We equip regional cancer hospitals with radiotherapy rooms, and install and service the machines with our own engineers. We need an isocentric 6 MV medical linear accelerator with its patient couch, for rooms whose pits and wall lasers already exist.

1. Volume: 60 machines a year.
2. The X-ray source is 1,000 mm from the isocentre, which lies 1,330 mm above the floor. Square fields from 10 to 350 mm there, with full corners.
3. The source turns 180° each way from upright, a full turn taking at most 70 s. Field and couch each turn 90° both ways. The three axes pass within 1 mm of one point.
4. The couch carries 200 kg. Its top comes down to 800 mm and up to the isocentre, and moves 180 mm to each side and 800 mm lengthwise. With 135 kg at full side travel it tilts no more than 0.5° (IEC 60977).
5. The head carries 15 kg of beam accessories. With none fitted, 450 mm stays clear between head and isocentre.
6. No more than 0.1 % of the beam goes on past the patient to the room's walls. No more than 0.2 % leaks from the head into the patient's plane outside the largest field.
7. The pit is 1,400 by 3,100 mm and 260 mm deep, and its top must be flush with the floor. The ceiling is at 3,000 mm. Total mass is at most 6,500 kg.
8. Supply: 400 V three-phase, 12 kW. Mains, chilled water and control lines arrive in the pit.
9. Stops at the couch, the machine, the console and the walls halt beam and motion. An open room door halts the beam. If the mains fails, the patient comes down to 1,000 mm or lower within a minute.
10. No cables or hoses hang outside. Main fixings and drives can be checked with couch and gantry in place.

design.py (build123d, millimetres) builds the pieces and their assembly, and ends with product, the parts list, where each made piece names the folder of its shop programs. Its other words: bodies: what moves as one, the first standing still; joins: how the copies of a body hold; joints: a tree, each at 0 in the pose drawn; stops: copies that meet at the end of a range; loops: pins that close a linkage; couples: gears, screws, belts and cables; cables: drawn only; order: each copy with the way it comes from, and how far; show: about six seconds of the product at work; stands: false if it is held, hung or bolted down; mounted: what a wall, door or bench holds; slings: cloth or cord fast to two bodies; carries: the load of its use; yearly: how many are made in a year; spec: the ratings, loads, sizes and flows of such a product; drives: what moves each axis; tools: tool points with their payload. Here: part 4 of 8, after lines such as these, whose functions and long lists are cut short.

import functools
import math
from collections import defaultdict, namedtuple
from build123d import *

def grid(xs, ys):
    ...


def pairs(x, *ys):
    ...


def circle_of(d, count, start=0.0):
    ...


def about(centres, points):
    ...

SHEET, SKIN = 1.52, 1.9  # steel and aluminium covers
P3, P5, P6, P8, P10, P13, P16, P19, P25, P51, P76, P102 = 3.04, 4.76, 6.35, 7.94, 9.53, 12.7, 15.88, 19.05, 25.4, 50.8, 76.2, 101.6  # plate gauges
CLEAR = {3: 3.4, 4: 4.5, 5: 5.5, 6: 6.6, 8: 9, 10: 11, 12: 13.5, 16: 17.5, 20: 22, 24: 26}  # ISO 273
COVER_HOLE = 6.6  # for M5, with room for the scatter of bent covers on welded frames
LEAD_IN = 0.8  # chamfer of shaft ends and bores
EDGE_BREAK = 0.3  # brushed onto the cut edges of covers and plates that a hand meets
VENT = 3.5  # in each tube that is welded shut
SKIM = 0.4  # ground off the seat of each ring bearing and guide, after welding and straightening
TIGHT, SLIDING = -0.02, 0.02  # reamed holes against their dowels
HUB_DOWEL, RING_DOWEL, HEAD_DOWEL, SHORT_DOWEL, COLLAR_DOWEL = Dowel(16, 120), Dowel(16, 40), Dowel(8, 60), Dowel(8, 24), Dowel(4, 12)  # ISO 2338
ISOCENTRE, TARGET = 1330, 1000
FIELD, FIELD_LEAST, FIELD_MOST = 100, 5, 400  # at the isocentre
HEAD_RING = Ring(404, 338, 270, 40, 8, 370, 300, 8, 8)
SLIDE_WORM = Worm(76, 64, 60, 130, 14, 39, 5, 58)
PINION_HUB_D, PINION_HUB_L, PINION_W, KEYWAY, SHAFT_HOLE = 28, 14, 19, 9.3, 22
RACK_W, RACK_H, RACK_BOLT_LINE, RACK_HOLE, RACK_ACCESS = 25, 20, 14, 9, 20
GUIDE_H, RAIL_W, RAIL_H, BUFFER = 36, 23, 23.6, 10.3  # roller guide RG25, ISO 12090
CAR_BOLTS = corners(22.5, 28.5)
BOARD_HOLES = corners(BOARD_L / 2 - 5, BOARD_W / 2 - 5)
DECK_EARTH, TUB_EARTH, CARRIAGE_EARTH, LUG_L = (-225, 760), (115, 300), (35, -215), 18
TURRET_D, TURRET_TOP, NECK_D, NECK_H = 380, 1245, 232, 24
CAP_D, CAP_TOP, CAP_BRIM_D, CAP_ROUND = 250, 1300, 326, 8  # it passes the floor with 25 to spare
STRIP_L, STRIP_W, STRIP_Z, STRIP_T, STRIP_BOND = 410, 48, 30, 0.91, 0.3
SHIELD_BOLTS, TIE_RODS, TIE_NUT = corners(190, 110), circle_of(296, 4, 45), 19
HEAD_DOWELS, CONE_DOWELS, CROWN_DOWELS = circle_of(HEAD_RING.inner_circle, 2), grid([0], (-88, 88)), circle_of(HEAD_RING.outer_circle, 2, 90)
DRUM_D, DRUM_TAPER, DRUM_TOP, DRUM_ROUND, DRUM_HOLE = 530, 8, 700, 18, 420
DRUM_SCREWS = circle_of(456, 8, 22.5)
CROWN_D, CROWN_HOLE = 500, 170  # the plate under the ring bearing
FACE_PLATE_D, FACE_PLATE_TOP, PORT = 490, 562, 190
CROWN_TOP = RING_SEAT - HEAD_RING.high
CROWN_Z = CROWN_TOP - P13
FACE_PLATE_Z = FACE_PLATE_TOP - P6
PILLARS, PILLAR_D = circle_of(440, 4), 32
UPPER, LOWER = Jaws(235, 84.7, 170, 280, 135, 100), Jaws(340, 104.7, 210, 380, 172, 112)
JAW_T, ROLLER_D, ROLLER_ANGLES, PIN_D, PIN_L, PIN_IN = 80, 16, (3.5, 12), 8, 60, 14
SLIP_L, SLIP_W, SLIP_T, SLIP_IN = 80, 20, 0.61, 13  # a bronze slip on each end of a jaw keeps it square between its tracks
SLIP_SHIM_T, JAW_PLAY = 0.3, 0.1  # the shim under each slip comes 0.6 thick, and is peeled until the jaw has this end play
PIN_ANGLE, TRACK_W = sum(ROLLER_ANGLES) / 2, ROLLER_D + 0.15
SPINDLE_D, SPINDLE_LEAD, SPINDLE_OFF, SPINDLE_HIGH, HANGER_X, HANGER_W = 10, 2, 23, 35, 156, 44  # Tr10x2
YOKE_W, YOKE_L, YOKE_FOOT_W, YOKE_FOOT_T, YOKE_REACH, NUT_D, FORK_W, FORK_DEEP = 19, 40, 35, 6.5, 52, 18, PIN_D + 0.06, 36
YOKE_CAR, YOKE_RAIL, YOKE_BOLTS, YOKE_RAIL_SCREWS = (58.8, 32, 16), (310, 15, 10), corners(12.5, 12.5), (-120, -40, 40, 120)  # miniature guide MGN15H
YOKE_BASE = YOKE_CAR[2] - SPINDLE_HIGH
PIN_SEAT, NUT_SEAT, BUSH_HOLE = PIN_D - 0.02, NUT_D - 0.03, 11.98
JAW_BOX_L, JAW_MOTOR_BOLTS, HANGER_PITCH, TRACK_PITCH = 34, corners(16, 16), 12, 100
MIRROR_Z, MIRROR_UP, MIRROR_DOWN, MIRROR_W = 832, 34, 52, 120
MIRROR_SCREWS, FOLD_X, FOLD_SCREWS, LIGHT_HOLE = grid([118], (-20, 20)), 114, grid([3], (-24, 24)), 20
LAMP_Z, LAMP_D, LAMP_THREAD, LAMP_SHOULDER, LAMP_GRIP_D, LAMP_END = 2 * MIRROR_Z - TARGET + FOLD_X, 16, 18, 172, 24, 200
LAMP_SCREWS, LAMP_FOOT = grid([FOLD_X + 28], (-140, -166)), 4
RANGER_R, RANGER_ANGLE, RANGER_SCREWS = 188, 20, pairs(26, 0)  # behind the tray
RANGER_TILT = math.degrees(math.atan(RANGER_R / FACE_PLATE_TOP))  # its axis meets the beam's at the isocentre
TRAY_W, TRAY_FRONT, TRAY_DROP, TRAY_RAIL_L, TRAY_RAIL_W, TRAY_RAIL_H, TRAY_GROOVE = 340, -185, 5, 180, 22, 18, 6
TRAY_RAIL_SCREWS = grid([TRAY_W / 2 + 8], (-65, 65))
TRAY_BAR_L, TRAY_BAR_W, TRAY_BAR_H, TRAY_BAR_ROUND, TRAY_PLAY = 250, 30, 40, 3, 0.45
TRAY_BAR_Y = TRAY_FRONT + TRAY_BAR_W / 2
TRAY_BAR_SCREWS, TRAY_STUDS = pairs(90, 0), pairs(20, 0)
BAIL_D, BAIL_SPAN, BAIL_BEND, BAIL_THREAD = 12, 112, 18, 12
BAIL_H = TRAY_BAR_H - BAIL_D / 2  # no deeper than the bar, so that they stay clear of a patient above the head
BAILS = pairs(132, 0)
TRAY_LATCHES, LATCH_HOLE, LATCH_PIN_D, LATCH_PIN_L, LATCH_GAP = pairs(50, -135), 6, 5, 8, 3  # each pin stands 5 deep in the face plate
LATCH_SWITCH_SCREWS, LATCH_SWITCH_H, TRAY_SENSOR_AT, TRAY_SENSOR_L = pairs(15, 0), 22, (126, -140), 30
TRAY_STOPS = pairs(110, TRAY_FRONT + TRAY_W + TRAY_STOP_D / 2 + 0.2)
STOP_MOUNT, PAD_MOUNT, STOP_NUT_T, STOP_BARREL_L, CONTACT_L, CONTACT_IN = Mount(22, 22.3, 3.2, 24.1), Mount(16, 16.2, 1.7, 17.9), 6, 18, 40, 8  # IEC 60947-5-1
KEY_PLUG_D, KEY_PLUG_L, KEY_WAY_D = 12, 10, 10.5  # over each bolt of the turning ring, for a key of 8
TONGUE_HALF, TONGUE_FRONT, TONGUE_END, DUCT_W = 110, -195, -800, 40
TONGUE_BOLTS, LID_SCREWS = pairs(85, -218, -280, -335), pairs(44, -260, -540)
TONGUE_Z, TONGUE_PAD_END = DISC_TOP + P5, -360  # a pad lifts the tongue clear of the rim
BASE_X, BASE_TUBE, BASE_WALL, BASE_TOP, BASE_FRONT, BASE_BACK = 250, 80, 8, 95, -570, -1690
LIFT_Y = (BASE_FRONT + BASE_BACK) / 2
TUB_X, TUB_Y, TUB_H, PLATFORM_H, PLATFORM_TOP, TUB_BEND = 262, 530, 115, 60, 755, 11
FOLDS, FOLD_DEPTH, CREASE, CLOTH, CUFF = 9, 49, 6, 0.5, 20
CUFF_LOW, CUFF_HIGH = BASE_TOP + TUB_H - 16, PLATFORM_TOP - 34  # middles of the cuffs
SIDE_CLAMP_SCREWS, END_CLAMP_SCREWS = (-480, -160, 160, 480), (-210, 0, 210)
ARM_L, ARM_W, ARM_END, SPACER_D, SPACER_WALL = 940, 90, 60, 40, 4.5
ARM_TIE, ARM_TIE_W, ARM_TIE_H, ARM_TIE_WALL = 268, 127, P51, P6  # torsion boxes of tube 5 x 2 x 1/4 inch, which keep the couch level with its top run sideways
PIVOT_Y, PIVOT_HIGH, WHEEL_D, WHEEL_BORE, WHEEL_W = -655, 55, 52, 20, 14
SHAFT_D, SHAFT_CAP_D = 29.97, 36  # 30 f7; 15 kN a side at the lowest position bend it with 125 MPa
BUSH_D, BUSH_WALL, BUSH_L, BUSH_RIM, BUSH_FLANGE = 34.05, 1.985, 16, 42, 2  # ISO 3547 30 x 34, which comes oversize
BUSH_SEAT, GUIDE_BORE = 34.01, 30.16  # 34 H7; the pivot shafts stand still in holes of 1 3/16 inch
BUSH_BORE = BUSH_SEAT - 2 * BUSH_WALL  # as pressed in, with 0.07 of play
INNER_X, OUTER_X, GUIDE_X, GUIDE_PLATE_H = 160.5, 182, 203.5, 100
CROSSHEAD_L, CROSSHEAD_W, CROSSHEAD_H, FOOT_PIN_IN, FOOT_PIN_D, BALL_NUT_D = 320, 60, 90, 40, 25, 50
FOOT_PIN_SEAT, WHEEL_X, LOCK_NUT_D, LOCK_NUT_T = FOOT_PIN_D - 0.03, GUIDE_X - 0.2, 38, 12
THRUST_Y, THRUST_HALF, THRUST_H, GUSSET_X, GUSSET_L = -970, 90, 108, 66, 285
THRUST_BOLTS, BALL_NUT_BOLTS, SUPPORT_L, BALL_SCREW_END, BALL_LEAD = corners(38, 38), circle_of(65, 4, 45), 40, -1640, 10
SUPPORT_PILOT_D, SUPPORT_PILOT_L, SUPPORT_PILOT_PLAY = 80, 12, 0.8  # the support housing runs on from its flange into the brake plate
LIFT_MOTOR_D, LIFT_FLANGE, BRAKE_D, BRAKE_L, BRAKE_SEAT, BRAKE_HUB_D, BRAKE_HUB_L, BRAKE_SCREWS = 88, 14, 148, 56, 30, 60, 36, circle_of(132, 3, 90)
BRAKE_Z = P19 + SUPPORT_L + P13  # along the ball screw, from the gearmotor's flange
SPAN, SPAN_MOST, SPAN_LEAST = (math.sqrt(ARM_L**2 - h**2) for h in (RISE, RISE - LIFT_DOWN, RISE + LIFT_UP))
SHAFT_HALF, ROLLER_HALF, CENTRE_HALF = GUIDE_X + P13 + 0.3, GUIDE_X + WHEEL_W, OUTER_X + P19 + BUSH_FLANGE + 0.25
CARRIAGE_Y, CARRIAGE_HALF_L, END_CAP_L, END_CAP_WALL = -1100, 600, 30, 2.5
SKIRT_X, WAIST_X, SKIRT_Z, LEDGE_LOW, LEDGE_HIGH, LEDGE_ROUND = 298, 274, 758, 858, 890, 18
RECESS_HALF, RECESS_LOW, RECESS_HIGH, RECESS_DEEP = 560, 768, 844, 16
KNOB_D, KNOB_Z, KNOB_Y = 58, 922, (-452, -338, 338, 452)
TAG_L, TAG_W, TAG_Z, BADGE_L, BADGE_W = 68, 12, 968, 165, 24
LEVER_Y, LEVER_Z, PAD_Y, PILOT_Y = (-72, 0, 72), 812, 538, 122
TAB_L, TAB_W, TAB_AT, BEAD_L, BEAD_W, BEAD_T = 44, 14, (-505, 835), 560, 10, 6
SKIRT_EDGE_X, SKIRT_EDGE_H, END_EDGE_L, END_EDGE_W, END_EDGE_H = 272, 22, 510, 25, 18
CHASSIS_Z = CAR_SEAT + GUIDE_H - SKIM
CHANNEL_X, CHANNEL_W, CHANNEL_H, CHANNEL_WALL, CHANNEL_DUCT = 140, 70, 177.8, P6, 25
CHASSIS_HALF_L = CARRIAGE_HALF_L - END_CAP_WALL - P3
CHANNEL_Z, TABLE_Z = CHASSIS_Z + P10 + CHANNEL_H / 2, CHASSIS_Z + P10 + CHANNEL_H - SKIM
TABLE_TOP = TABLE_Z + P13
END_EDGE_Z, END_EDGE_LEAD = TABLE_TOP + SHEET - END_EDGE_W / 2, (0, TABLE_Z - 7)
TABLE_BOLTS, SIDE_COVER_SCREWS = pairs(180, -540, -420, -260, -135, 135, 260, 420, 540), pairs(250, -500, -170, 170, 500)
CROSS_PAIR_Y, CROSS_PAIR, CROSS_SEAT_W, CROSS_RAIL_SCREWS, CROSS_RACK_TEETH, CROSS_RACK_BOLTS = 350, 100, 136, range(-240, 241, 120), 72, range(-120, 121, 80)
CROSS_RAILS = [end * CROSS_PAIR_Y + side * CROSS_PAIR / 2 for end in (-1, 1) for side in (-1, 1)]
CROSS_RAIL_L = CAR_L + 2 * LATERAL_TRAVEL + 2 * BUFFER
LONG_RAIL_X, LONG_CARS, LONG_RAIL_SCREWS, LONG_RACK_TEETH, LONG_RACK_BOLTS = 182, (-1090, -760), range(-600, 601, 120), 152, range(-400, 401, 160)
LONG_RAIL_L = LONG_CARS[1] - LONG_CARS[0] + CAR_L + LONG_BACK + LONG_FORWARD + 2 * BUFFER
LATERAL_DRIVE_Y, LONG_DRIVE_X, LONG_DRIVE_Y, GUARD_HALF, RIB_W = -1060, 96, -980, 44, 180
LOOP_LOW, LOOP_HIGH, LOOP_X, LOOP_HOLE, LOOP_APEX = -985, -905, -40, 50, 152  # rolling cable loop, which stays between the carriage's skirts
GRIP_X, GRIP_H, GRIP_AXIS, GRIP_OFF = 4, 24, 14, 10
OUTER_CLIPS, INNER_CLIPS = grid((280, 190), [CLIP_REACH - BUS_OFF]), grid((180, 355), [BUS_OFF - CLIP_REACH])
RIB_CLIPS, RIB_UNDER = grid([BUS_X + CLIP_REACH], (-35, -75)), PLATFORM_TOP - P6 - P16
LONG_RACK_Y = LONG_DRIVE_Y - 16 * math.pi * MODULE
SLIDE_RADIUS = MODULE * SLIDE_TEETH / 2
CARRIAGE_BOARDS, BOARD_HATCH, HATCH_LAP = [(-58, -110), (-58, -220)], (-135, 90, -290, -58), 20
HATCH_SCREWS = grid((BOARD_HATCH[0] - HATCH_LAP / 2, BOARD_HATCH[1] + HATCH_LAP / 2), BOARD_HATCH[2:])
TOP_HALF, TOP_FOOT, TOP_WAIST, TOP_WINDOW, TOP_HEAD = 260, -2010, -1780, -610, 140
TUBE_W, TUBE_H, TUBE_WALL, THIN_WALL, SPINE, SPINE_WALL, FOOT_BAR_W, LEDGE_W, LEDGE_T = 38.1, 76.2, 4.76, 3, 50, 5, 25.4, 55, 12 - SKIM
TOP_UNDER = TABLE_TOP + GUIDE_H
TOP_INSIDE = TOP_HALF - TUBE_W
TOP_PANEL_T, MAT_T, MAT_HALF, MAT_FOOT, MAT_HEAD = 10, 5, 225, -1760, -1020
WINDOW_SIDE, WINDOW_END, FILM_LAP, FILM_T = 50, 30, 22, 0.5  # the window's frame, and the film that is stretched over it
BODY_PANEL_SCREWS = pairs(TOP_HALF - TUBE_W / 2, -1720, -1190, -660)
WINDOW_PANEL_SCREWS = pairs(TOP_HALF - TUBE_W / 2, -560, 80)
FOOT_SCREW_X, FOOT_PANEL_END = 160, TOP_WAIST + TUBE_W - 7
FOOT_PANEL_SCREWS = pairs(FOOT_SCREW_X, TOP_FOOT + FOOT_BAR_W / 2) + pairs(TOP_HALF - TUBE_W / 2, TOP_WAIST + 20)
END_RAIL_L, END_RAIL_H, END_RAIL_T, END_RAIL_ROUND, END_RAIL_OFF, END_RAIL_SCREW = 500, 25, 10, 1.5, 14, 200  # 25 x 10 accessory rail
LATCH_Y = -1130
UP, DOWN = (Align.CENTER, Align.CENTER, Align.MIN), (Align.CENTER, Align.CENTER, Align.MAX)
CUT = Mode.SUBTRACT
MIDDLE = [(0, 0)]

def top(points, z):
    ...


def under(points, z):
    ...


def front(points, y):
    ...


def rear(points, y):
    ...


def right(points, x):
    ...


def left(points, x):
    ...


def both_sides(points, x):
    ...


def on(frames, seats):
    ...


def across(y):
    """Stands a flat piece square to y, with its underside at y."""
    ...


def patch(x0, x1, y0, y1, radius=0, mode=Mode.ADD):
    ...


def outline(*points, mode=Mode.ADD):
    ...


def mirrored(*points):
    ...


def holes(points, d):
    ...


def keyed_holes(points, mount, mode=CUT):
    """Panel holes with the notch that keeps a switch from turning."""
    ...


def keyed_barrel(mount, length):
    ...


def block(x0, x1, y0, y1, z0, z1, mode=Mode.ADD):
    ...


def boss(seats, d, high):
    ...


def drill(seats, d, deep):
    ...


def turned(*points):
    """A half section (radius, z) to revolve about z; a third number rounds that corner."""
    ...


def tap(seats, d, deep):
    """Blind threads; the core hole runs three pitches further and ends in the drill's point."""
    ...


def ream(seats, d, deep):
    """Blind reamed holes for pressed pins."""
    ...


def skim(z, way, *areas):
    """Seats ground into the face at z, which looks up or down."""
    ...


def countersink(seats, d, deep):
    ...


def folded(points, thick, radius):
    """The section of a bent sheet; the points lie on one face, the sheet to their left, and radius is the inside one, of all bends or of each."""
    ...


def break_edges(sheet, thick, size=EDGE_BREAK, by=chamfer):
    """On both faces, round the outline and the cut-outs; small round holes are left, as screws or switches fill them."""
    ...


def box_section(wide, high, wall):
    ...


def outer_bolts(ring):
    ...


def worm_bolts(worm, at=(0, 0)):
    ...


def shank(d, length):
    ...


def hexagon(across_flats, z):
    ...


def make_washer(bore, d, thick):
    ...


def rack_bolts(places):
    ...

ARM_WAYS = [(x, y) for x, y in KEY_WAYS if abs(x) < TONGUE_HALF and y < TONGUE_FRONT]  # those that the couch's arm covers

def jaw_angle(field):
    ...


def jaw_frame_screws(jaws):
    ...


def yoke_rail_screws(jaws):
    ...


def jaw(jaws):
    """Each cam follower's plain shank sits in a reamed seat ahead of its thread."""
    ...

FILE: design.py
def slip_leaf(thick):
    with BuildPart() as part:
        with BuildSketch():
            RectangleRounded(SLIP_L, SLIP_W, 3)
        extrude(amount=thick)
    return part.part


def make_jaw_slip():
    return slip_leaf(SLIP_T)


def make_slip_shim():
    return slip_leaf(SLIP_SHIM_T)


def make_upper_jaw():
    return jaw(UPPER)


def make_lower_jaw():
    return jaw(LOWER)


def track_angles():
    return jaw_angle(FIELD_LEAST) + ROLLER_ANGLES[0], jaw_angle(FIELD_MOST) + ROLLER_ANGLES[1]


def track(jaws, foot, way):
    """Two slots curved about the target, which is the origin; the plate stands on its edge at foot."""
    first, last = track_angles()
    with BuildPart() as part:
        with BuildSketch():
            patch(-jaws.track_half, jaws.track_half, *sorted((foot, foot + way * jaws.track_high)))
            for side in (-1, 1):
                with BuildLine(mode=Mode.PRIVATE):
                    arc = CenterArc((0, 0), jaws.arc, side * first - 90, side * (last - first))
                SlotArc(arc, TRACK_W, mode=CUT)
        extrude(amount=P13)
        tap((front if way > 0 else rear)(pairs(TRACK_PITCH, P13 / 2), foot), 5, 15)
    return part.part


def make_upper_track():
    return track(UPPER, CROWN_Z - TARGET, -1)


def make_lower_track():
    return track(LOWER, FACE_PLATE_TOP - TARGET, 1)


def make_spindle_hanger():
    with BuildPart() as part:
        with BuildSketch():
            patch(-HANGER_W / 2, HANGER_W / 2, -SPINDLE_HIGH, HANGER_W / 2)
            holes(MIDDLE, BUSH_HOLE)
            holes(JAW_MOTOR_BOLTS, 3)
        extrude(amount=P10)
        tap(front(pairs(HANGER_PITCH, P10 / 2), -SPINDLE_HIGH), 5, 12)
    return part.part


YOKE_Y = 0.5 - SPINDLE_OFF + YOKE_L / 2


def make_jaw_yoke():
    """It rides on a guide car, which takes the fork's moment off the spindle."""
    with BuildPart() as part:
        with Locations((0, YOKE_Y, YOKE_BASE)):
            Box(YOKE_FOOT_W, YOKE_L, YOKE_FOOT_T, align=UP)
            Box(YOKE_W, YOKE_L, YOKE_REACH - YOKE_BASE, align=UP)
        drill(right(MIDDLE, YOKE_W / 2), NUT_SEAT, YOKE_W)
        block(-FORK_W / 2, FORK_W / 2, -SPINDLE_OFF, SPINDLE_OFF, YOKE_REACH - FORK_DEEP, YOKE_REACH, CUT)
        drill(under(YOKE_BOLTS, YOKE_BASE), CLEAR[3], YOKE_FOOT_T)
    return part.part


FOLD_SEAT, LAMP_SEAT, RANGER_SEAT = Pos(FOLD_X, 0), Pos(FOLD_X, 0, LAMP_Z) * across(0), Rot(0, 0, RANGER_ANGLE) * Pos(0, RANGER_R)


def make_crown_plate():
    with BuildPart() as part:
        with BuildSketch():
            Circle(CROWN_D / 2)
            RectangleRounded(CROWN_HOLE, MIRROR_W + 10, 8, mode=CUT)
            holes(outer_bolts(HEAD_RING), CLEAR[HEAD_RING.bolt])
            holes(CROWN_DOWELS, SHORT_DOWEL.d + TIGHT)
            holes([FOLD_SEAT], LIGHT_HOLE)
            holes(LAMP_SCREWS, 4)
        extrude(amount=P13)
        drill(on(Rot(0, 0, 180), top(MIRROR_SCREWS, P13)) + on(FOLD_SEAT, top(FOLD_SCREWS, P13)), 4, P13)
        countersink(on(Rot(0, 0, 90), top(yoke_rail_screws(UPPER), P13)), 4, P13)
        countersink(on(Rot(0, 0, 90), top(jaw_frame_screws(UPPER), P13)), 5, P13)
        countersink(top(PILLARS, P13), 8, P13)
    return part.part


def make_face_plate():
    with BuildPart() as part:
        with BuildSketch():
            Circle(FACE_PLATE_D / 2)
            RectangleRounded(PORT, PORT, 6, mode=CUT)
            holes([RANGER_SEAT], 24)
            holes(TRAY_LATCHES, LATCH_HOLE)
            holes(about(TRAY_LATCHES, LATCH_SWITCH_SCREWS), 3)
            holes([TRAY_SENSOR_AT], 12)
            holes(DRUM_SCREWS + on(RANGER_SEAT, top(RANGER_SCREWS, 0)), 4)
            holes([*mirrored(*TRAY_RAIL_SCREWS), *TRAY_STOPS], 5)
        extrude(amount=P6)
        countersink(under(jaw_frame_screws(LOWER), 0), 5, P6)
        countersink(under(yoke_rail_screws(LOWER), 0), 4, P6)
        countersink(under(PILLARS, 0), 8, P6)
    return part.part


def make_pillar():
    length = CROWN_Z - FACE_PLATE_TOP
    with BuildPart() as part:
        Cylinder(PILLAR_D / 2, length, align=UP)
        tap(top(MIDDLE, length) + under(MIDDLE, 0), 8, 22)
    return part.part


def drum_profile():
    """The inside, as it lies on the mandrel."""
    return [(DRUM_HOLE / 2, 0), (DRUM_D / 2, 0), (DRUM_D / 2 + DRUM_TAPER, DRUM_TOP - FACE_PLATE_Z)]


def make_collimator_drum():
    with BuildPart() as part:
        revolve(Plane.XZ * folded(drum_profile()[::-1], SKIN, DRUM_ROUND), Axis.Z)
        drill(top(DRUM_SCREWS, 0), CLEAR[4], SKIN)
    return part.part


def cap_profile():
    """The inside, as it lies on the mandrel."""
    deep = CAP_TOP - SKIN - TURRET_TOP
    return [(0, 0), (CAP_D / 2 - SKIN - 2, 0), (CAP_D / 2 - SKIN, deep), (CAP_BRIM_D / 2, deep)]


def make_gun_cap():
    with BuildPart() as part:
        revolve(Plane.XZ * folded(cap_profile()[::-1], SKIN, CAP_ROUND), Axis.Z)
        chamfer(part.edges().filter_by(GeomType.CIRCLE).group_by(SortBy.RADIUS)[-1], EDGE_BREAK)
        drill(top(TIE_RODS, cap_profile()[-1][1]), COVER_HOLE, SKIN)
    return part.part


MIRROR_SEAT = Rot(0, -135, 0)  # the mirror's face looks at the lamp and at the patient


def make_mirror_holder():
    foot = CROWN_Z - MIRROR_Z - SHEET
    with BuildPart() as part:
        extrude(Plane.XZ * folded([(-MIRROR_UP, MIRROR_UP), (MIRROR_DOWN, -MIRROR_DOWN), (2 * MIRROR_DOWN + foot + P13 + SHEET, foot + P13 + SHEET), (MIRROR_SCREWS[0][0] + 8, foot + P13 + SHEET)], SHEET, 2), MIRROR_W / 2, both=True)
        with Locations(MIRROR_SEAT * Pos(-8, 0)):
            Box(100, MIRROR_W - 16, 3 * SHEET, mode=CUT)
        drill(top(MIRROR_SCREWS, 0), CLEAR[4], MIRROR_DOWN)
    return part.part


def make_mirror_film():
    with BuildPart() as part:
        with Locations((-8, 0)):
            Box(114, MIRROR_W - 2, 0.5, align=UP)
    return part.part


def make_crosshair_film():
    with BuildPart() as part:
        with BuildSketch():
            RectangleRounded(PORT + 18, PORT + 18, 8)
        extrude(amount=0.5)
    return part.part


def make_field_lamp():
    """A wand with the bulb's filament at the origin; it screws into its mount up to the shoulder of its grip."""
    wand, thread, grip = LAMP_D / 2, LAMP_THREAD / 2, LAMP_GRIP_D / 2
    with BuildPart() as part:
        revolve(turned((0, -12), (5.75, -12, 4), (5.75, 24), (wand, 24), (wand, LAMP_SHOULDER - 11), (thread, LAMP_SHOULDER - 10), (thread, LAMP_SHOULDER),
                       (grip, LAMP_SHOULDER), (grip, LAMP_END, 2), (0, LAMP_END)), Axis.Z)
    return part.part


def make_lamp_mount():
    """Its three knobs tilt and shift the wand, which sets the light field's centre and size; the filament is the origin."""
    crown, stage = CROWN_Z - LAMP_Z, LAMP_SHOULDER - 10
    with BuildPart() as part:
        block(-12, 36, crown - LAMP_FOOT, crown, stage - 29, LAMP_SHOULDER)
        block(-20, 20, -20, crown, stage - 12, stage - 4)
        block(-20, 20, -20, crown - LAMP_FOOT - 1.5, stage, LAMP_SHOULDER)
        knobs = [(-15, -15), (15, -15), (-15, 10)]
        boss(top(knobs, stage - 4), 4, 22)
        boss(top(knobs, LAMP_SHOULDER + 6), 9, 12)
        drill(top(MIDDLE, LAMP_SHOULDER), LAMP_THREAD, 10)
        drill(top(MIDDLE, stage), LAMP_THREAD + 4, 12)
        drill(on(LAMP_SEAT.inverse(), top(LAMP_SCREWS, CROWN_Z)), CLEAR[4], LAMP_FOOT)
    return part.part


def make_fold_mirror():
    """The glass slopes at 45 degrees over the hole in its foot, and looks toward -x."""
    high = MIRROR_Z - CROWN_TOP
    with BuildPart() as part:
        with BuildSketch():
            patch(-13, 15, -31, 31, 3)
            holes(MIDDLE, LIGHT_HOLE)
            holes(FOLD_SCREWS, CLEAR[4])
        extrude(amount=3)
        with BuildSketch(Plane.XZ):
            outline((-15, high + 15), (-15, high + 17), (-11, high + 17), (15, high - 9), (15, 0), (11, 0), (11, high - 11))
        extrude(amount=16, both=True)
    return part.part


def make_rangefinder():
    with BuildPart() as part:
        with BuildSketch():
            SlotOverall(66, 30)
            holes(RANGER_SCREWS, CLEAR[4])
        extrude(amount=3)
        boss([Rot(-RANGER_TILT, 0, 0) * Pos(0, 0, -10)], 27, 95)
        split(bisect_by=Plane.XY)
    return part.part


def make_tray_rail():
    """z = 0 lies on the face plate, and x = 0 is the floor of the groove."""
    with BuildPart() as part:
        block(-TRAY_GROOVE, TRAY_RAIL_W - TRAY_GROOVE, -TRAY_RAIL_L / 2, TRAY_RAIL_L / 2, -TRAY_RAIL_H, 0)
        block(-TRAY_GROOVE, 0, -TRAY_RAIL_L / 2, TRAY_RAIL_L / 2, -TRAY_DROP - P6, TRAY_PLAY - TRAY_DROP, CUT)
        countersink(under(about([(-TRAY_W / 2, 0)], TRAY_RAIL_SCREWS), -TRAY_RAIL_H), 5, TRAY_RAIL_H)
    return part.part


def bail_feet():
    return about(BAILS, grid([0], (-BAIL_SPAN / 2, BAIL_SPAN / 2)))


def make_accessory_tray():
    with BuildPart() as part:
        with BuildSketch():
            patch(TRAY_PLAY - TRAY_W / 2, TRAY_W / 2 - TRAY_PLAY, TRAY_FRONT, TRAY_FRONT + TRAY_W, 8)
            RectangleRounded(PORT + 10, PORT + 10, 6, mode=CUT)
            holes(TRAY_LATCHES, 10)
        extrude(amount=P6)
        break_edges(part, P6)
        countersink(top(bail_feet() + about([(0, TRAY_BAR_Y)], TRAY_BAR_SCREWS), P6), 6, P6)
    return part.part


def make_tray_bar():
    with BuildPart() as part:
        with BuildSketch(Plane.YZ):
            RectangleRounded(TRAY_BAR_W, TRAY_BAR_H, TRAY_BAR_ROUND)
        extrude(amount=TRAY_BAR_L / 2, both=True)
        tap(top(TRAY_BAR_SCREWS, TRAY_BAR_H / 2), 6, 12)
        tap(front(TRAY_STUDS, -TRAY_BAR_W / 2), 5, 12)
    return part.part


def bail_path():
    return [(-BAIL_SPAN / 2, 0, 0), (-BAIL_SPAN / 2, 0, BAIL_H), (BAIL_SPAN / 2, 0, BAIL_H), (BAIL_SPAN / 2, 0, 0)]


def make_tray_bail():
    with BuildPart() as part:
        with BuildLine():
            FilletPolyline(*bail_path(), radius=BAIL_BEND)
        with BuildSketch():
            with Locations((-BAIL_SPAN / 2, 0)):
                Circle(BAIL_D / 2)
        sweep()
        tap(under(pairs(BAIL_SPAN / 2, 0), 0), 6, BAIL_THREAD)
    return part.part


LATCH_BODY = P6 + TRAY_DROP - LATCH_GAP


def make_index_plunger():
    """GN 817, with its lock nut on z = 0."""
    pin_r, tip, collar = LATCH_PIN_D / 2, -LATCH_BODY - LATCH_PIN_L, 18 - LATCH_BODY
    with BuildPart() as part:
        revolve(turned((0, tip), (pin_r, tip, 1), (pin_r, -LATCH_BODY), (5, -LATCH_BODY), (5, collar + 12), (9.5, collar + 16), (9.5, collar + 22, 2), (0, collar + 22)), Axis.Z)
        extrude(hexagon(16, 0), 5)
        extrude(hexagon(12, collar), 6)
    return part.part


def make_latch_switch():
    """Its plunger is drawn pressed in by the index pin."""
    with BuildPart() as part:
        with BuildSketch():
            SlotOverall(40, 12)
            holes(LATCH_SWITCH_SCREWS, CLEAR[3])
        extrude(amount=3)
        Box(20, 12, LATCH_SWITCH_H, align=UP)
        boss(under(MIDDLE, 0), 3, P6 + LATCH_GAP - LATCH_PIN_L)
    return part.part


def make_tray_sensor():
    with BuildPart() as part:
        boss(top(MIDDLE, -P6 - 2), 12, TRAY_SENSOR_L + P6 + 2)
        extrude(hexagon(17, 0), 4)
    return part.part


def make_tray_stud():
    with BuildPart() as part:
        revolve(turned((0, 4), (10, 4, 1), (10, 0), (2.5, 0), *shank(5, 10)), Axis.Z)
    return part.part


# ================================================================ couch base
def make_base_tongue():
    inside = BASE_X - BASE_TUBE / 2
    with BuildPart() as part:
        with BuildSketch() as sketch:
            outline(*mirrored((inside, TONGUE_END), (inside, BASE_FRONT - 15), (TONGUE_HALF, BASE_FRONT + 40), (TONGUE_HALF, TONGUE_FRONT)))
            fillet(sketch.vertices().group_by(Axis.Y)[-1], 20)
            patch(-DUCT_W / 2 - 12, DUCT_W / 2 + 12, TONGUE_END + 70, TONGUE_FRONT - 40, 20, CUT)
        extrude(amount=P51)
        break_edges(part, P51)
        drill(top(TONGUE_BOLTS, P51), CLEAR[16], P51)
        drill(top(ARM_WAYS, P51), KEY_WAY_D, P51)
        drill(top(ARM_WAYS, P51), KEY_PLUG_D, KEY_PLUG_L + 2)
        tap(top(LID_SCREWS, P51), 5, 14)
    return part.part


def make_tongue_pad():
    with BuildPart() as part:
        with BuildSketch():
            patch(-TONGUE_HALF, TONGUE_HALF, TONGUE_PAD_END, TONGUE_FRONT, 20)
            patch(-DUCT_W / 2 - 12, DUCT_W / 2 + 12, TONGUE_END, TONGUE_FRONT - 25, 20, CUT)
            holes(ARM_WAYS, CLEAR[12])
            holes(TONGUE_BOLTS, CLEAR[16])
        extrude(amount=P5)
    return part.part


def make_duct_lid():
    with BuildPart() as part:
        with BuildSketch():
            patch(-52, 52, BASE_FRONT - 20, TONGUE_FRONT - 20, 10)
            holes(LID_SCREWS, CLEAR[5])
        extrude(amount=SHEET)
        break_edges(part, SHEET)
    return part.part


def make_base_beam():
    with BuildPart() as part:
        extrude(Plane.XZ * box_section(BASE_TUBE, BASE_TUBE, BASE_WALL), (BASE_FRONT - BASE_BACK) / 2, both=True)
    return part.part


def make_base_tie():
    with BuildPart() as part:
        extrude(Plane.YZ * box_section(BASE_TUBE, BASE_TUBE, BASE_WALL), BASE_X - BASE_TUBE / 2, both=True)
        drill(under(MIDDLE, -BASE_TUBE / 2), VENT, BASE_WALL)
    return part.part


def make_tube_plug(wide, high, wall):
    with BuildPart() as part:
        with BuildSketch():
            RectangleRounded(wide, high, 1.5 * wall)
        extrude(amount=4)
        with BuildSketch():
            RectangleRounded(wide - 2 * wall, high - 2 * wall, wall)
            RectangleRounded(wide - 2 * wall - 5, high - 2 * wall - 5, wall / 2, mode=CUT)
        extrude(amount=-14)
    return part.part


def cuff_seats(z, out=0.0):
    ends = grid(END_CLAMP_SCREWS, [z])
    return both_sides(grid(SIDE_CLAMP_SCREWS, [z]), TUB_X + out) + rear(ends, TUB_Y + out) + front(ends, -TUB_Y - out)


def tub(high, cuff, edge_break=0):
    """A floor with four walls folded up, open at the corners."""
    corner = TUB_BEND + P6 + 2
    with BuildPart() as part:
        for plane, half, half_length in ((Plane.XZ, TUB_X, TUB_Y), (Plane.YZ, TUB_Y, TUB_X)):
            with BuildPart() as channel:
                extrude(plane * folded(mirrored((-half, high), (-half, 0)), P6, TUB_BEND), half_length - corner, both=True)
                break_edges(channel, P6, edge_break)
        drill(cuff_seats(cuff), 4, P6)
        for y, d in ((PIVOT_Y, SHAFT_CAP_D + 4), (PIVOT_Y - SPAN, WHEEL_D + 3)):  # ways in for the shafts and rollers
            drill(both_sides([(y - LIFT_Y, P6 + PIVOT_HIGH)], TUB_X), d, P6)
    return part.part


def make_lift_tub(edge_break=EDGE_BREAK):
    blank, brake = tub(TUB_H, CUFF_LOW - BASE_TOP, edge_break), THRUST_Y - BRAKE_Z - LIFT_Y
    with BuildPart() as part:
        add(blank)
        with BuildSketch():
            patch(95, 155, 365, 455, 20)
            patch(-56, 56, brake - BRAKE_L - 4, brake + P13 + 4, 5)
            with Locations(TUB_EARTH):
                Circle(3)
        extrude(amount=P6, mode=CUT)
    return part.part


PLATFORM = Pos(0, LIFT_Y, PLATFORM_TOP) * Rot(0, 180, 0)
CROSS_CARS, CROSS_PAIRS = about([(0, CARRIAGE_Y)], grid([0], CROSS_RAILS)), grid([0], (-CROSS_PAIR_Y, CROSS_PAIR_Y))
CAR_SEATS = [(-65, 65, y - RIB_W / 2, y + RIB_W / 2) for _, y in about([(0, CARRIAGE_Y - LIFT_Y)], CROSS_PAIRS)]
RAIL_SEATS = [(-SKIRT_X, SKIRT_X, y - CROSS_SEAT_W / 2, y + CROSS_SEAT_W / 2) for _, y in CROSS_PAIRS]


def make_lift_platform():
    blank, drive = tub(PLATFORM_H, PLATFORM_TOP - CUFF_HIGH), (0, LATERAL_DRIVE_Y - LIFT_Y)
    with BuildPart() as part:
        add(blank)
        drill(on(PLATFORM.inverse(), top(about(CROSS_CARS, CAR_BOLTS), PLATFORM_TOP)), CLEAR[6], P6)
        skim(0, -1, *CAR_SEATS)
        drill(under([drive], 0), SHAFT_HOLE, P6)
        countersink(under(worm_bolts(SLIDE_WORM, drive), 0), SLIDE_WORM.bolt, P6)
        drill(under([(-LOOP_X, LOOP_LOW - LIFT_Y)], 0), LOOP_HOLE, P6)
        drill(under([(-GRIP_X, LOOP_LOW - LIFT_Y)], 0), 4, P6)
    return part.part


def make_platform_rib():
    """Holds the screws of two lateral cars, and takes their tilting moment into the lift guides."""
    with BuildPart() as part:
        with BuildSketch():
            Rectangle(2 * GUIDE_X, RIB_W)
            holes(about(grid([0], (-CROSS_PAIR / 2, CROSS_PAIR / 2)), CAR_BOLTS), 6)
            holes([(x, -y) for x, y in RIB_CLIPS], 5)
        extrude(amount=P16)
    return part.part


def make_pinion_guard():
    with BuildPart() as part:
        extrude(folded(mirrored((GUARD_HALF, 6 - SLIDE_RADIUS), (GUARD_HALF, GUARD_HALF)), P3, P3), GUIDE_H - 4, dir=(0, 0, 1))
    return part.part


# ================================================================ scissor lift
def make_lift_guide():
    """The pivot is the origin; the roller's slot ends where the lift does."""
    with BuildPart() as part:
        with BuildSketch():
            patch(-SPAN_MOST - 50, 35, -PIVOT_HIGH, GUIDE_PLATE_H - PIVOT_HIGH)
            holes(MIDDLE, GUIDE_BORE)
            with Locations((-(SPAN_MOST + SPAN_LEAST) / 2, 0)):
                SlotCenterToCenter(SPAN_MOST - SPAN_LEAST - 0.5, WHEEL_D + 0.5, mode=CUT)
            patch(70 - SPAN_LEAST, -110, -25, 20, 20, CUT)
        extrude(amount=P13)
    return part.part


ARM_EYES = grid((-ARM_L / 2, 0, ARM_L / 2), [0])


def make_scissor_arm():
    with BuildPart() as part:
        with BuildSketch():
            outline((0, -ARM_W / 2), (ARM_L / 2, -ARM_END / 2), (ARM_L / 2, ARM_END / 2), (0, ARM_W / 2), (-ARM_L / 2, ARM_END / 2), (-ARM_L / 2, -ARM_END / 2))
            with Locations(*pairs(ARM_L / 2, 0)):
                Circle(ARM_END / 2)
            holes(ARM_EYES, BUSH_SEAT)
            holes(OUTER_CLIPS + INNER_CLIPS, 5)
        extrude(amount=P19)
    return part.part


def make_arm_bush():
    bore, seat, rim, end = BUSH_BORE / 2, BUSH_D / 2, BUSH_RIM / 2, BUSH_FLANGE - BUSH_L
    with BuildPart() as part:
        revolve(turned((bore, end + 0.3), (bore + 0.3, end), (seat - 0.5, end), (seat, end + 1.2), (seat, 0), (rim, 0), (rim, BUSH_FLANGE), (bore + 1, BUSH_FLANGE), (bore, BUSH_FLANGE - 1)), Axis.Z)
    return part.part


def round_tube(d, wall, length):
    with BuildPart() as part:
        with BuildSketch(Plane.YZ):
            Circle(d / 2)
            Circle(d / 2 - wall, mode=CUT)
        extrude(amount=length / 2, both=True)
    return part.part


def arm_tie(length):
    with BuildPart() as part:
        extrude(Plane.YZ * box_section(ARM_TIE_W, ARM_TIE_H, ARM_TIE_WALL), length / 2, both=True)
        drill(top(MIDDLE, ARM_TIE_H / 2), VENT, ARM_TIE_WALL)
    return part.part


def make_inner_tie():
    return arm_tie(2 * INNER_X)


def make_outer_tie():
    return arm_tie(2 * OUTER_X)


def make_arm_spacer():
    return round_tube(SPACER_D, SPACER_WALL, OUTER_X - INNER_X - 0.3)


def shaft_end(d, long):
    """Diameter and depth along one end of a shaft, from its face to the full diameter."""
    lead_in = lambda across, at: [(across - 2 * LEAD_IN, -at), (across, -at - LEAD_IN)]
    return [*lead_in(d, 0), *([(d, 0.5 - long), (d + 1, -long), *lead_in(SHAFT_D, long)] if long else [])]


PLAIN_END, WHEEL_END, CROSSHEAD_END = shaft_end(SHAFT_D, 0), shaft_end(WHEEL_BORE, ROLLER_HALF - WHEEL_X), shaft_end(FOOT_PIN_D, FOOT_PIN_IN)


def shaft(length, right_end, left_end, tapped_ends):
    with BuildPart() as part:
        with BuildSketch():
            outline((length / 2, 0), *((length / 2 + z, d / 2) for d, z in right_end), *((-length / 2 - z, d / 2) for d, z in left_end[::-1]), (-length / 2, 0))
        revolve(axis=Axis.X)
        tap(both_sides(MIDDLE, length / 2)[:tapped_ends], 8, 20)
    return part.part

def make_track_roller():
    with BuildPart() as part:
        Cylinder(WHEEL_D / 2, WHEEL_W, align=UP)
        Hole(WHEEL_BORE / 2)
        chamfer(part.edges().filter_by(GeomType.CIRCLE), 0.6)
    return part.part


def make_shaft_cap():
    return make_washer(CLEAR[8], SHAFT_CAP_D, SKIN)


def make_pivot_shaft():
    return shaft(2 * SHAFT_HALF, PLAIN_END, PLAIN_END, 2)


def make_centre_shaft():
    return shaft(2 * CENTRE_HALF, PLAIN_END, PLAIN_END, 2)


def make_roller_shaft():
    return shaft(2 * ROLLER_HALF, WHEEL_END, WHEEL_END, 2)


FOOT_PIN_L = ROLLER_HALF - CROSSHEAD_L / 2 + FOOT_PIN_IN


def make_foot_pin():
    return shaft(FOOT_PIN_L, WHEEL_END, CROSSHEAD_END, 1)


def make_crosshead():
    with BuildPart() as part:
        Box(CROSSHEAD_L, CROSSHEAD_H, CROSSHEAD_W)
        Hole(BALL_NUT_D / 2)
        tap(top(BALL_NUT_BOLTS, CROSSHEAD_W / 2), 8, 18)
        ream(both_sides(MIDDLE, CROSSHEAD_L / 2), FOOT_PIN_SEAT, FOOT_PIN_IN)
        chamfer([end.inner_wires()[0].edge() for end in part.faces().filter_by(Axis.X) if end.area > CROSSHEAD_W**2], LEAD_IN)
    return part.part


def make_thrust_plate():
    room = LOCK_NUT_D / 2 + 5
    with BuildPart() as part:
        with BuildSketch():
            patch(-THRUST_HALF, THRUST_HALF, -PIVOT_HIGH, THRUST_H - PIVOT_HIGH)
            patch(-room, room, -room, THRUST_H, room - 1, CUT)
            holes(THRUST_BOLTS, CLEAR[10])
        extrude(amount=P19)
    return part.part


def make_brake_plate():
    with BuildPart() as part:
        with BuildSketch():
            Circle(BRAKE_D / 2)
            holes(MIDDLE, SUPPORT_PILOT_D + SUPPORT_PILOT_PLAY)
            holes(THRUST_BOLTS, 10)
            holes(BRAKE_SCREWS, 6)
        extrude(amount=P13)
    return part.part


def make_thrust_gusset():
    with BuildPart() as part:
        with BuildSketch():
            outline((0, 0), (GUSSET_L, 0), (GUSSET_L, 20), (40, THRUST_H - 10), (0, THRUST_H - 10))
        extrude(amount=P10)
    return part.part


# ================================================================ bellows
def pleats(end):
    """(outward, z) of each crease; the ridges of the end panels meet the valleys of the side panels."""
    low, high, creases = CUFF_LOW + CUFF / 2 + 3, CUFF_HIGH - CUFF / 2 - 3, 2 * FOLDS
    ridge = lambda k: (k % 2 == 0 and 0 < k < creases) if end else k % 2 == 1
    return [(0, CUFF_LOW - CUFF / 2), *((FOLD_DEPTH * ridge(k), low + (high - low) * k / creases) for k in range(creases + 1)), (0, CUFF_HIGH + CUFF / 2)]


def creased(end):
    line = pleats(end)
    return [p for k, p in enumerate(line) if k in (0, len(line) - 1) or line[k - 1][0] + p[0] + line[k + 1][0]]


def bellows_section(end, half):
    with BuildSketch() as section:
        outline(*mirrored(*((half + out, z) for out, z in creased(end))))
        fillet(section.vertices().filter_by_position(Axis.Y, CUFF_LOW, CUFF_HIGH), CREASE)
    return section.sketch


def bellows_panel(end, half, screws):
    """The cloth on one side of the room inside the bellows."""
    mitre = sorted((v.Y, v.X) for v in bellows_section(not end, half).vertices() if v.X > 0)
    with BuildPart() as room:
        extrude(Plane.XZ * Pos(-half, 0) * bellows_section(end, half), 2 * half, both=True)
        with BuildSketch(Plane.YZ):
            outline(*mirrored(*((y, z) for z, y in mitre)))
        extrude(amount=2 * FOLD_DEPTH, both=True, mode=Mode.INTERSECT)
    with BuildPart() as part:
        for face in room.faces().filter_by(lambda f: f.normal_at().X > 0.1):
            thicken(face, CLOTH)
        drill(right(grid(screws, (CUFF_LOW, CUFF_HIGH)), CLOTH), CLEAR[4], CLOTH)
    return part.part


def make_bellows_side():  # each side is sewn from two widths
    whole = bellows_panel(False, TUB_Y, SIDE_CLAMP_SCREWS)
    with BuildPart() as part:
        add(whole)
        split(bisect_by=Plane.ZX)
    return part.part


def make_bellows_end():
    return bellows_panel(True, TUB_X, END_CLAMP_SCREWS)


def clamp_strip(half, screws):
    with BuildPart() as part:
        with BuildSketch():
            RectangleRounded(2 * half - 36, CUFF - 2, 2)
            holes(grid(screws, [0]), CLEAR[4])
        extrude(amount=P3)
        break_edges(part, P3)
    return part.part


def make_side_clamp():
    return clamp_strip(TUB_Y, SIDE_CLAMP_SCREWS)


def make_end_clamp():
    return clamp_strip(TUB_X, END_CLAMP_SCREWS)


# ================================================================ carriage: y is measured from its middle
LATERAL_RACK = Pos(0, LATERAL_DRIVE_Y - SLIDE_RADIUS - CARRIAGE_Y, CHASSIS_Z - RACK_H)
LONG_CAR_SEATS = [Pos(x, y - CARRIAGE_Y, TABLE_TOP) * Rot(0, 0, 90) for x, y in pairs(LONG_RAIL_X, *LONG_CARS)]


def make_carriage_floor():
    with BuildPart() as part:
        with BuildSketch():
            Rectangle(2 * (CHANNEL_X + CHANNEL_W + 10), 2 * CHASSIS_HALF_L)
            with Locations(*CROSS_PAIRS):
                RectangleRounded(CROSS_RAIL_L, CROSS_PAIR + 60, 5)
            with Locations(*grid([0], (-505, 505))):
                RectangleRounded(240, 110, 30, mode=CUT)
            holes([(LOOP_X, LOOP_HIGH - CARRIAGE_Y)], LOOP_HOLE)
            holes([(GRIP_X, LOOP_HIGH - CARRIAGE_Y)], 4)
            holes([CARRIAGE_EARTH], 6)
            holes(grid(CROSS_RAIL_SCREWS, CROSS_RAILS), CLEAR[6])
            holes(about([(0, LATERAL_RACK.position.Y)], rack_bolts(CROSS_RACK_BOLTS)), RACK_HOLE)
            holes(about(CARRIAGE_BOARDS, BOARD_HOLES), 3)
        extrude(amount=P10)
        skim(0, -1, *RAIL_SEATS)
    return part.part


def make_carriage_channel():
    with BuildPart() as part:
        with BuildSketch(Plane.XZ):
            patch(0, CHANNEL_W, -CHANNEL_H / 2, CHANNEL_H / 2 - SKIM)
            patch(CHANNEL_WALL, CHANNEL_W, CHANNEL_WALL - CHANNEL_H / 2, CHANNEL_H / 2 - CHANNEL_WALL, mode=CUT)
        extrude(amount=CHASSIS_HALF_L, both=True)
        drill(top([(x - CHANNEL_X, y) for x, y in TABLE_BOLTS if x > 0], CHANNEL_H / 2), 6, CHANNEL_WALL)
        drill(left(MIDDLE, 0), CHANNEL_DUCT, CHANNEL_WALL)
    return part.part


def make_carriage_end():
    with BuildPart() as part:
        with BuildSketch():
            patch(-WAIST_X + 35, WAIST_X - 35, CHASSIS_Z - 8, TABLE_Z, 5)
            holes([END_EDGE_LEAD], COVER_HOLE)
        extrude(amount=P3)
    return part.part


def make_carriage_table():
    drive = (LONG_DRIVE_X, LONG_DRIVE_Y - CARRIAGE_Y)
    with BuildPart() as part:
        with BuildSketch():
            RectangleRounded(2 * WAIST_X - 12, 2 * CARRIAGE_HALF_L - 8, 14)
            holes([drive], SHAFT_HOLE)
            patch(*BOARD_HATCH, 20, CUT)
            holes(SIDE_COVER_SCREWS + HATCH_SCREWS, 5)
        extrude(amount=P13)
        drill(on(Pos(0, 0, -TABLE_Z), on(LONG_CAR_SEATS, top(CAR_BOLTS, 0))), 6, P13)
        countersink(top(worm_bolts(SLIDE_WORM, drive), P13), SLIDE_WORM.bolt, P13)
        countersink(top(TABLE_BOLTS, P13), 6, P13)
    return part.part


def make_hatch_lid():
    with BuildPart() as part:
        with BuildSketch():
            patch(*(edge + side * HATCH_LAP for edge, side in zip(BOARD_HATCH, (-1, 1, -1, 1))), 12)
            holes(HATCH_SCREWS, CLEAR[5])
        extrude(amount=SKIN)
    return part.part


def make_carriage_side(edge_break=EDGE_BREAK):
    high = TABLE_TOP + SHEET
    with BuildPart() as part:
        section = folded([(SKIRT_X, SKIRT_Z), (SKIRT_X, LEDGE_LOW), (WAIST_X, LEDGE_HIGH), (WAIST_X, high), (WAIST_X - 36, high)], SHEET, 2)
        extrude(Plane.XZ * section, CARRIAGE_HALF_L - END_CAP_L - 0.5, both=True)
        with BuildSketch(Plane.YZ.offset(SKIRT_X)) as window:
            patch(-RECESS_HALF, RECESS_HALF, RECESS_LOW, RECESS_HIGH)
            chamfer(window.vertices().group_by(Axis.Y)[-1], 22)
        extrude(amount=-SHEET, mode=CUT)
        drill(right(grid(KNOB_Y, [KNOB_Z]), WAIST_X), 10.4, SHEET)
        drill(right([(PILOT_Y, KNOB_Z)], WAIST_X), 12.4, SHEET)
        drill(top([p for p in SIDE_COVER_SCREWS if p[0] > 0], high), COVER_HOLE, SHEET)
        break_edges(part, SHEET, edge_break)
    return part.part


RECESS_X = SKIRT_X - RECESS_DEEP
LEVERS, PADS = grid(LEVER_Y, [LEVER_Z]), pairs(PAD_Y, RECESS_LOW + 30)


def make_recess_pan():
    lip, back, low, high = SKIRT_X - SHEET, RECESS_X - SHEET, RECESS_LOW - 4, RECESS_HIGH + 4
    with BuildPart() as part:
        extrude(Plane.XZ * folded([(lip, high), (back, high), (back, low), (lip, low)], SHEET, 2), RECESS_HALF + 6, both=True)
        drill(right(LEVERS, RECESS_X), 12.4, SHEET)
        with BuildSketch(Plane.YZ.offset(RECESS_X)):
            keyed_holes(PADS, PAD_MOUNT, Mode.ADD)
        extrude(amount=-SHEET, mode=CUT)
    return part.part


def carriage_outline(inset, z):
    with BuildSketch(Plane.XY.offset(z)) as sketch:
        drop = inset * math.tan(math.atan2(SKIRT_X - WAIST_X, LEDGE_HIGH - LEDGE_LOW) / 2)
        outline(*mirrored((SKIRT_X - inset, SKIRT_Z - 25 + inset), (SKIRT_X - inset, LEDGE_LOW - drop), (WAIST_X - inset, LEDGE_HIGH - drop), (WAIST_X - inset, TABLE_TOP + 25 - inset)))
        hollow = sketch.vertices().group_by(Axis.Y)[2]
        fillet([v for v in sketch.vertices() if v not in hollow], LEDGE_ROUND - inset)
        fillet([sketch.vertices().sort_by_distance(tuple(v))[0] for v in hollow], 6 + inset)
    return sketch.sketch


@functools.cache
def end_cap_body(wall=0):
    with BuildPart() as part:
        loft([carriage_outline(wall + 0.03 * z, z) for z in (-10, END_CAP_L - wall)])
        fillet(part.faces().sort_by(Axis.Z)[-1].edges(), 15 - wall)
    return part.part


def make_end_cap():
    outside, room = end_cap_body(), end_cap_body(END_CAP_WALL)
    with BuildPart() as part:
        add(outside)
        block(-2 * SKIRT_X, 2 * SKIRT_X, SKIRT_Z, TABLE_TOP + SHEET, 0, 2 * END_CAP_L, Mode.INTERSECT)
        add(room, mode=CUT)
        drill(top([END_EDGE_LEAD], END_CAP_L), COVER_HOLE, END_CAP_WALL)
    return part.part


def label(length, wide):
    with BuildPart() as part:
        with BuildSketch():
            RectangleRounded(length, wide, 2)
        extrude(amount=STRIP_T)
    return part.part


def make_knob_plate():
    return label(TAG_L, TAG_W)


def make_couch_badge():
    blank = label(BADGE_L, BADGE_W)
    with BuildPart() as part:
        add(blank)
        break_edges(part, STRIP_T)
    return part.part


def make_recess_tab():
    return label(TAB_L, TAB_W)


def make_end_bead():
    with BuildPart() as part:
        with BuildSketch():
            RectangleRounded(BEAD_L, BEAD_W, 3)
        extrude(amount=BEAD_T)
    return part.part


def make_skirt_edge():
    """Its foot is bonded under the recess pan, flush with the skirt's rim, and its bulb looks at the platform."""
    lip, back, low, high = SKIRT_X - SHEET, RECESS_X - SHEET, RECESS_LOW - 4, SKIRT_Z + SKIRT_EDGE_H
    with BuildPart() as part:
        with BuildSketch(Plane.XZ) as section:
            outline((lip, SKIRT_Z), (lip, low), (back, low), (back, high), (SKIRT_EDGE_X, high), (SKIRT_EDGE_X, SKIRT_Z))
            fillet(section.vertices().group_by(Axis.X)[0], 6)
        extrude(amount=RECESS_HALF, both=True)
    return part.part


def make_end_edge():
    with BuildPart() as part:
        with BuildSketch(Plane.YZ) as section:
            patch(-END_EDGE_W / 2, END_EDGE_W / 2, 0, END_EDGE_H)
            fillet(section.vertices().group_by(Axis.Y)[-1], 6)
        extrude(amount=END_EDGE_L / 2, both=True)
    return part.part


def make_speed_control():
    with BuildPart() as part:
        revolve(turned((0, -22), (15, -22), (15, 0), (5, 0), (5, 9), (3, 9), (3, 22), (0, 22)), Axis.Z)
    return part.part


def make_knob():
    with BuildPart() as part:
        revolve(turned((11, 0), (KNOB_D / 2, 0), (KNOB_D / 2, 4), (21, 8), (19, 28, 4), (0, 28), (0, 20), (3, 20), (3, 8), (11, 8)), Axis.Z)
        drill(top(circle_of(46, 10), 28), 9, 18)
    return part.part


def make_lever_switch():
    with BuildPart() as part:
        revolve(turned((0, -28), (6, -28), (6, 0), (14, 0), (14, 12, 3), (0, 12)), Axis.Z)
        with BuildSketch(Plane.XY.offset(12)):
            patch(-6, 6, -30, 12, 5)
        extrude(amount=16)
    return part.part


def make_stop_pad():
    with BuildPart() as part:
        with BuildSketch():
            RectangleRounded(30, 48, 5)
        extrude(amount=18)
        keyed_barrel(PAD_MOUNT, 28)
    return part.part


# ================================================================ couch top: its tubes have their upper face on z = 0
def top_tube(plane, wide, high, wall, start, end):
    section = plane.offset(start) * Pos(0, -high / 2) * box_section(wide, high, wall)
    extrude(section, end - start)


def make_top_side():
    with BuildPart() as part:
        top_tube(Plane.XZ, TUBE_W, TUBE_H, TUBE_WALL, -TOP_HEAD, -TOP_WAIST)
        drill(top([(0, y) for x, y in FOOT_PANEL_SCREWS + BODY_PANEL_SCREWS + WINDOW_PANEL_SCREWS if x > TOP_INSIDE], 0), 5, TUBE_WALL)
        drill(right([(LATCH_Y, -TUBE_H / 2)], TUBE_W / 2), 5, TUBE_W)
    return part.part


def end_tube(wide, half, screws):
    with BuildPart() as part:
        top_tube(Plane.YZ, wide, TUBE_H, TUBE_WALL, -half, half)
        drill(rear(pairs(END_RAIL_SCREW, -TUBE_H / 2), wide / 2), 5, TUBE_WALL)
        if screws:
            drill(top(screws, 0), 5, TUBE_WALL)
    return part.part


def make_top_end():
    return end_tube(TUBE_W, TOP_INSIDE, [])


def make_foot_bar():
    return end_tube(FOOT_BAR_W, TOP_HALF - 4, pairs(FOOT_SCREW_X, 0))


def make_foot_spine():
    with BuildPart() as part:
        top_tube(Plane.XZ, TUBE_H, TUBE_H, THIN_WALL, -TOP_WAIST, -TOP_FOOT - FOOT_BAR_W)
        drill(under([(0, (TOP_WAIST + TOP_FOOT) / 2)], -TUBE_H), VENT, THIN_WALL)
    return part.part


LONG_RACK = Pos(LONG_DRIVE_X + SLIDE_RADIUS, LONG_RACK_Y, TOP_UNDER - RACK_H) * Rot(0, 0, 90)
SPINE_X = LONG_DRIVE_X + SLIDE_RADIUS + RACK_BOLT_LINE  # a field 200 wide passes between the two spines


def make_rack_spine():
    with BuildPart() as part:
        top_tube(Plane.XZ, SPINE, SPINE, SPINE_WALL, -TOP_WINDOW + TUBE_W / 2, -TOP_WAIST - TUBE_W)
        bolts = about([(0, LONG_RACK_Y)], grid([0], LONG_RACK_BOLTS))
        drill(under(bolts, -SPINE), RACK_HOLE, SPINE_WALL)
        drill(top(bolts, 0), RACK_ACCESS, SPINE_WALL)
    return part.part


def make_top_tie():
    with BuildPart() as part:
        top_tube(Plane.YZ, TUBE_W, FOOT_BAR_W, THIN_WALL, -TOP_INSIDE, TOP_INSIDE)
        drill(under(MIDDLE, -FOOT_BAR_W), VENT, THIN_WALL)
    return part.part


def make_rail_ledge():
    with BuildPart() as part:
        Box(LEDGE_W, LONG_RAIL_L, LEDGE_T, align=UP)
        drill(top(grid([LONG_RAIL_X - TOP_INSIDE + LEDGE_W / 2], LONG_RAIL_SCREWS), LEDGE_T), CLEAR[6], LEDGE_T)
    return part.part


def top_panel(start, end, screws, thick=TOP_PANEL_T):
    with BuildPart() as part:
        with BuildSketch():
            patch(3 - TOP_HALF, TOP_HALF - 3, start + 1, end - 1, 5)
        extrude(amount=thick)
        countersink(top(screws, thick), 5, thick)
    return part.part


def make_foot_panel():
    return top_panel(TOP_FOOT, FOOT_PANEL_END, FOOT_PANEL_SCREWS)


def make_body_panel():
    return top_panel(FOOT_PANEL_END, TOP_WINDOW, BODY_PANEL_SCREWS)


def window(grow):
    with BuildSketch() as sketch:
        patch(WINDOW_SIDE - TOP_HALF - grow, TOP_HALF - WINDOW_SIDE + grow, TOP_WINDOW + WINDOW_END - grow, TOP_HEAD - WINDOW_END + grow, 20 + grow)
    return sketch.sketch


def make_window_panel():
    panel = top_panel(TOP_WINDOW, TOP_HEAD, WINDOW_PANEL_SCREWS, P10)
    with BuildPart() as part:
        add(panel)
        extrude(window(0), P10, mode=CUT)
        break_edges(part, P10)
    return part.part


def make_window_film():
    """As much as 0.7 of water, so that a beam from below still spares the skin."""
    with BuildPart() as part:
        extrude(window(FILM_LAP), FILM_T)
    return part.part


def make_couch_mat():
    with BuildPart() as part:
        with BuildSketch():
            patch(-MAT_HALF, MAT_HALF, MAT_FOOT, MAT_HEAD, 25)
        extrude(amount=MAT_T)
    return part.part


def make_end_rail():
    with BuildPart() as part:
        with BuildSketch(Plane.YZ):
            patch(-END_RAIL_H / 2, END_RAIL_H / 2, 0, END_RAIL_T, END_RAIL_ROUND)
        extrude(amount=END_RAIL_L / 2, both=True)
        countersink(top(pairs(END_RAIL_SCREW, 0), END_RAIL_T), 5, END_RAIL_T)
    return part.part


def make_strap_stud():
    with BuildPart() as part:
        revolve(turned((0, -8), (2.5, -8), (2.5, 0), (8, 0), (8, 5), (14, 5), (14, 10, 3), (0, 10)), Axis.Z)
        extrude(hexagon(5, 10), -4, mode=CUT)
    return part.part
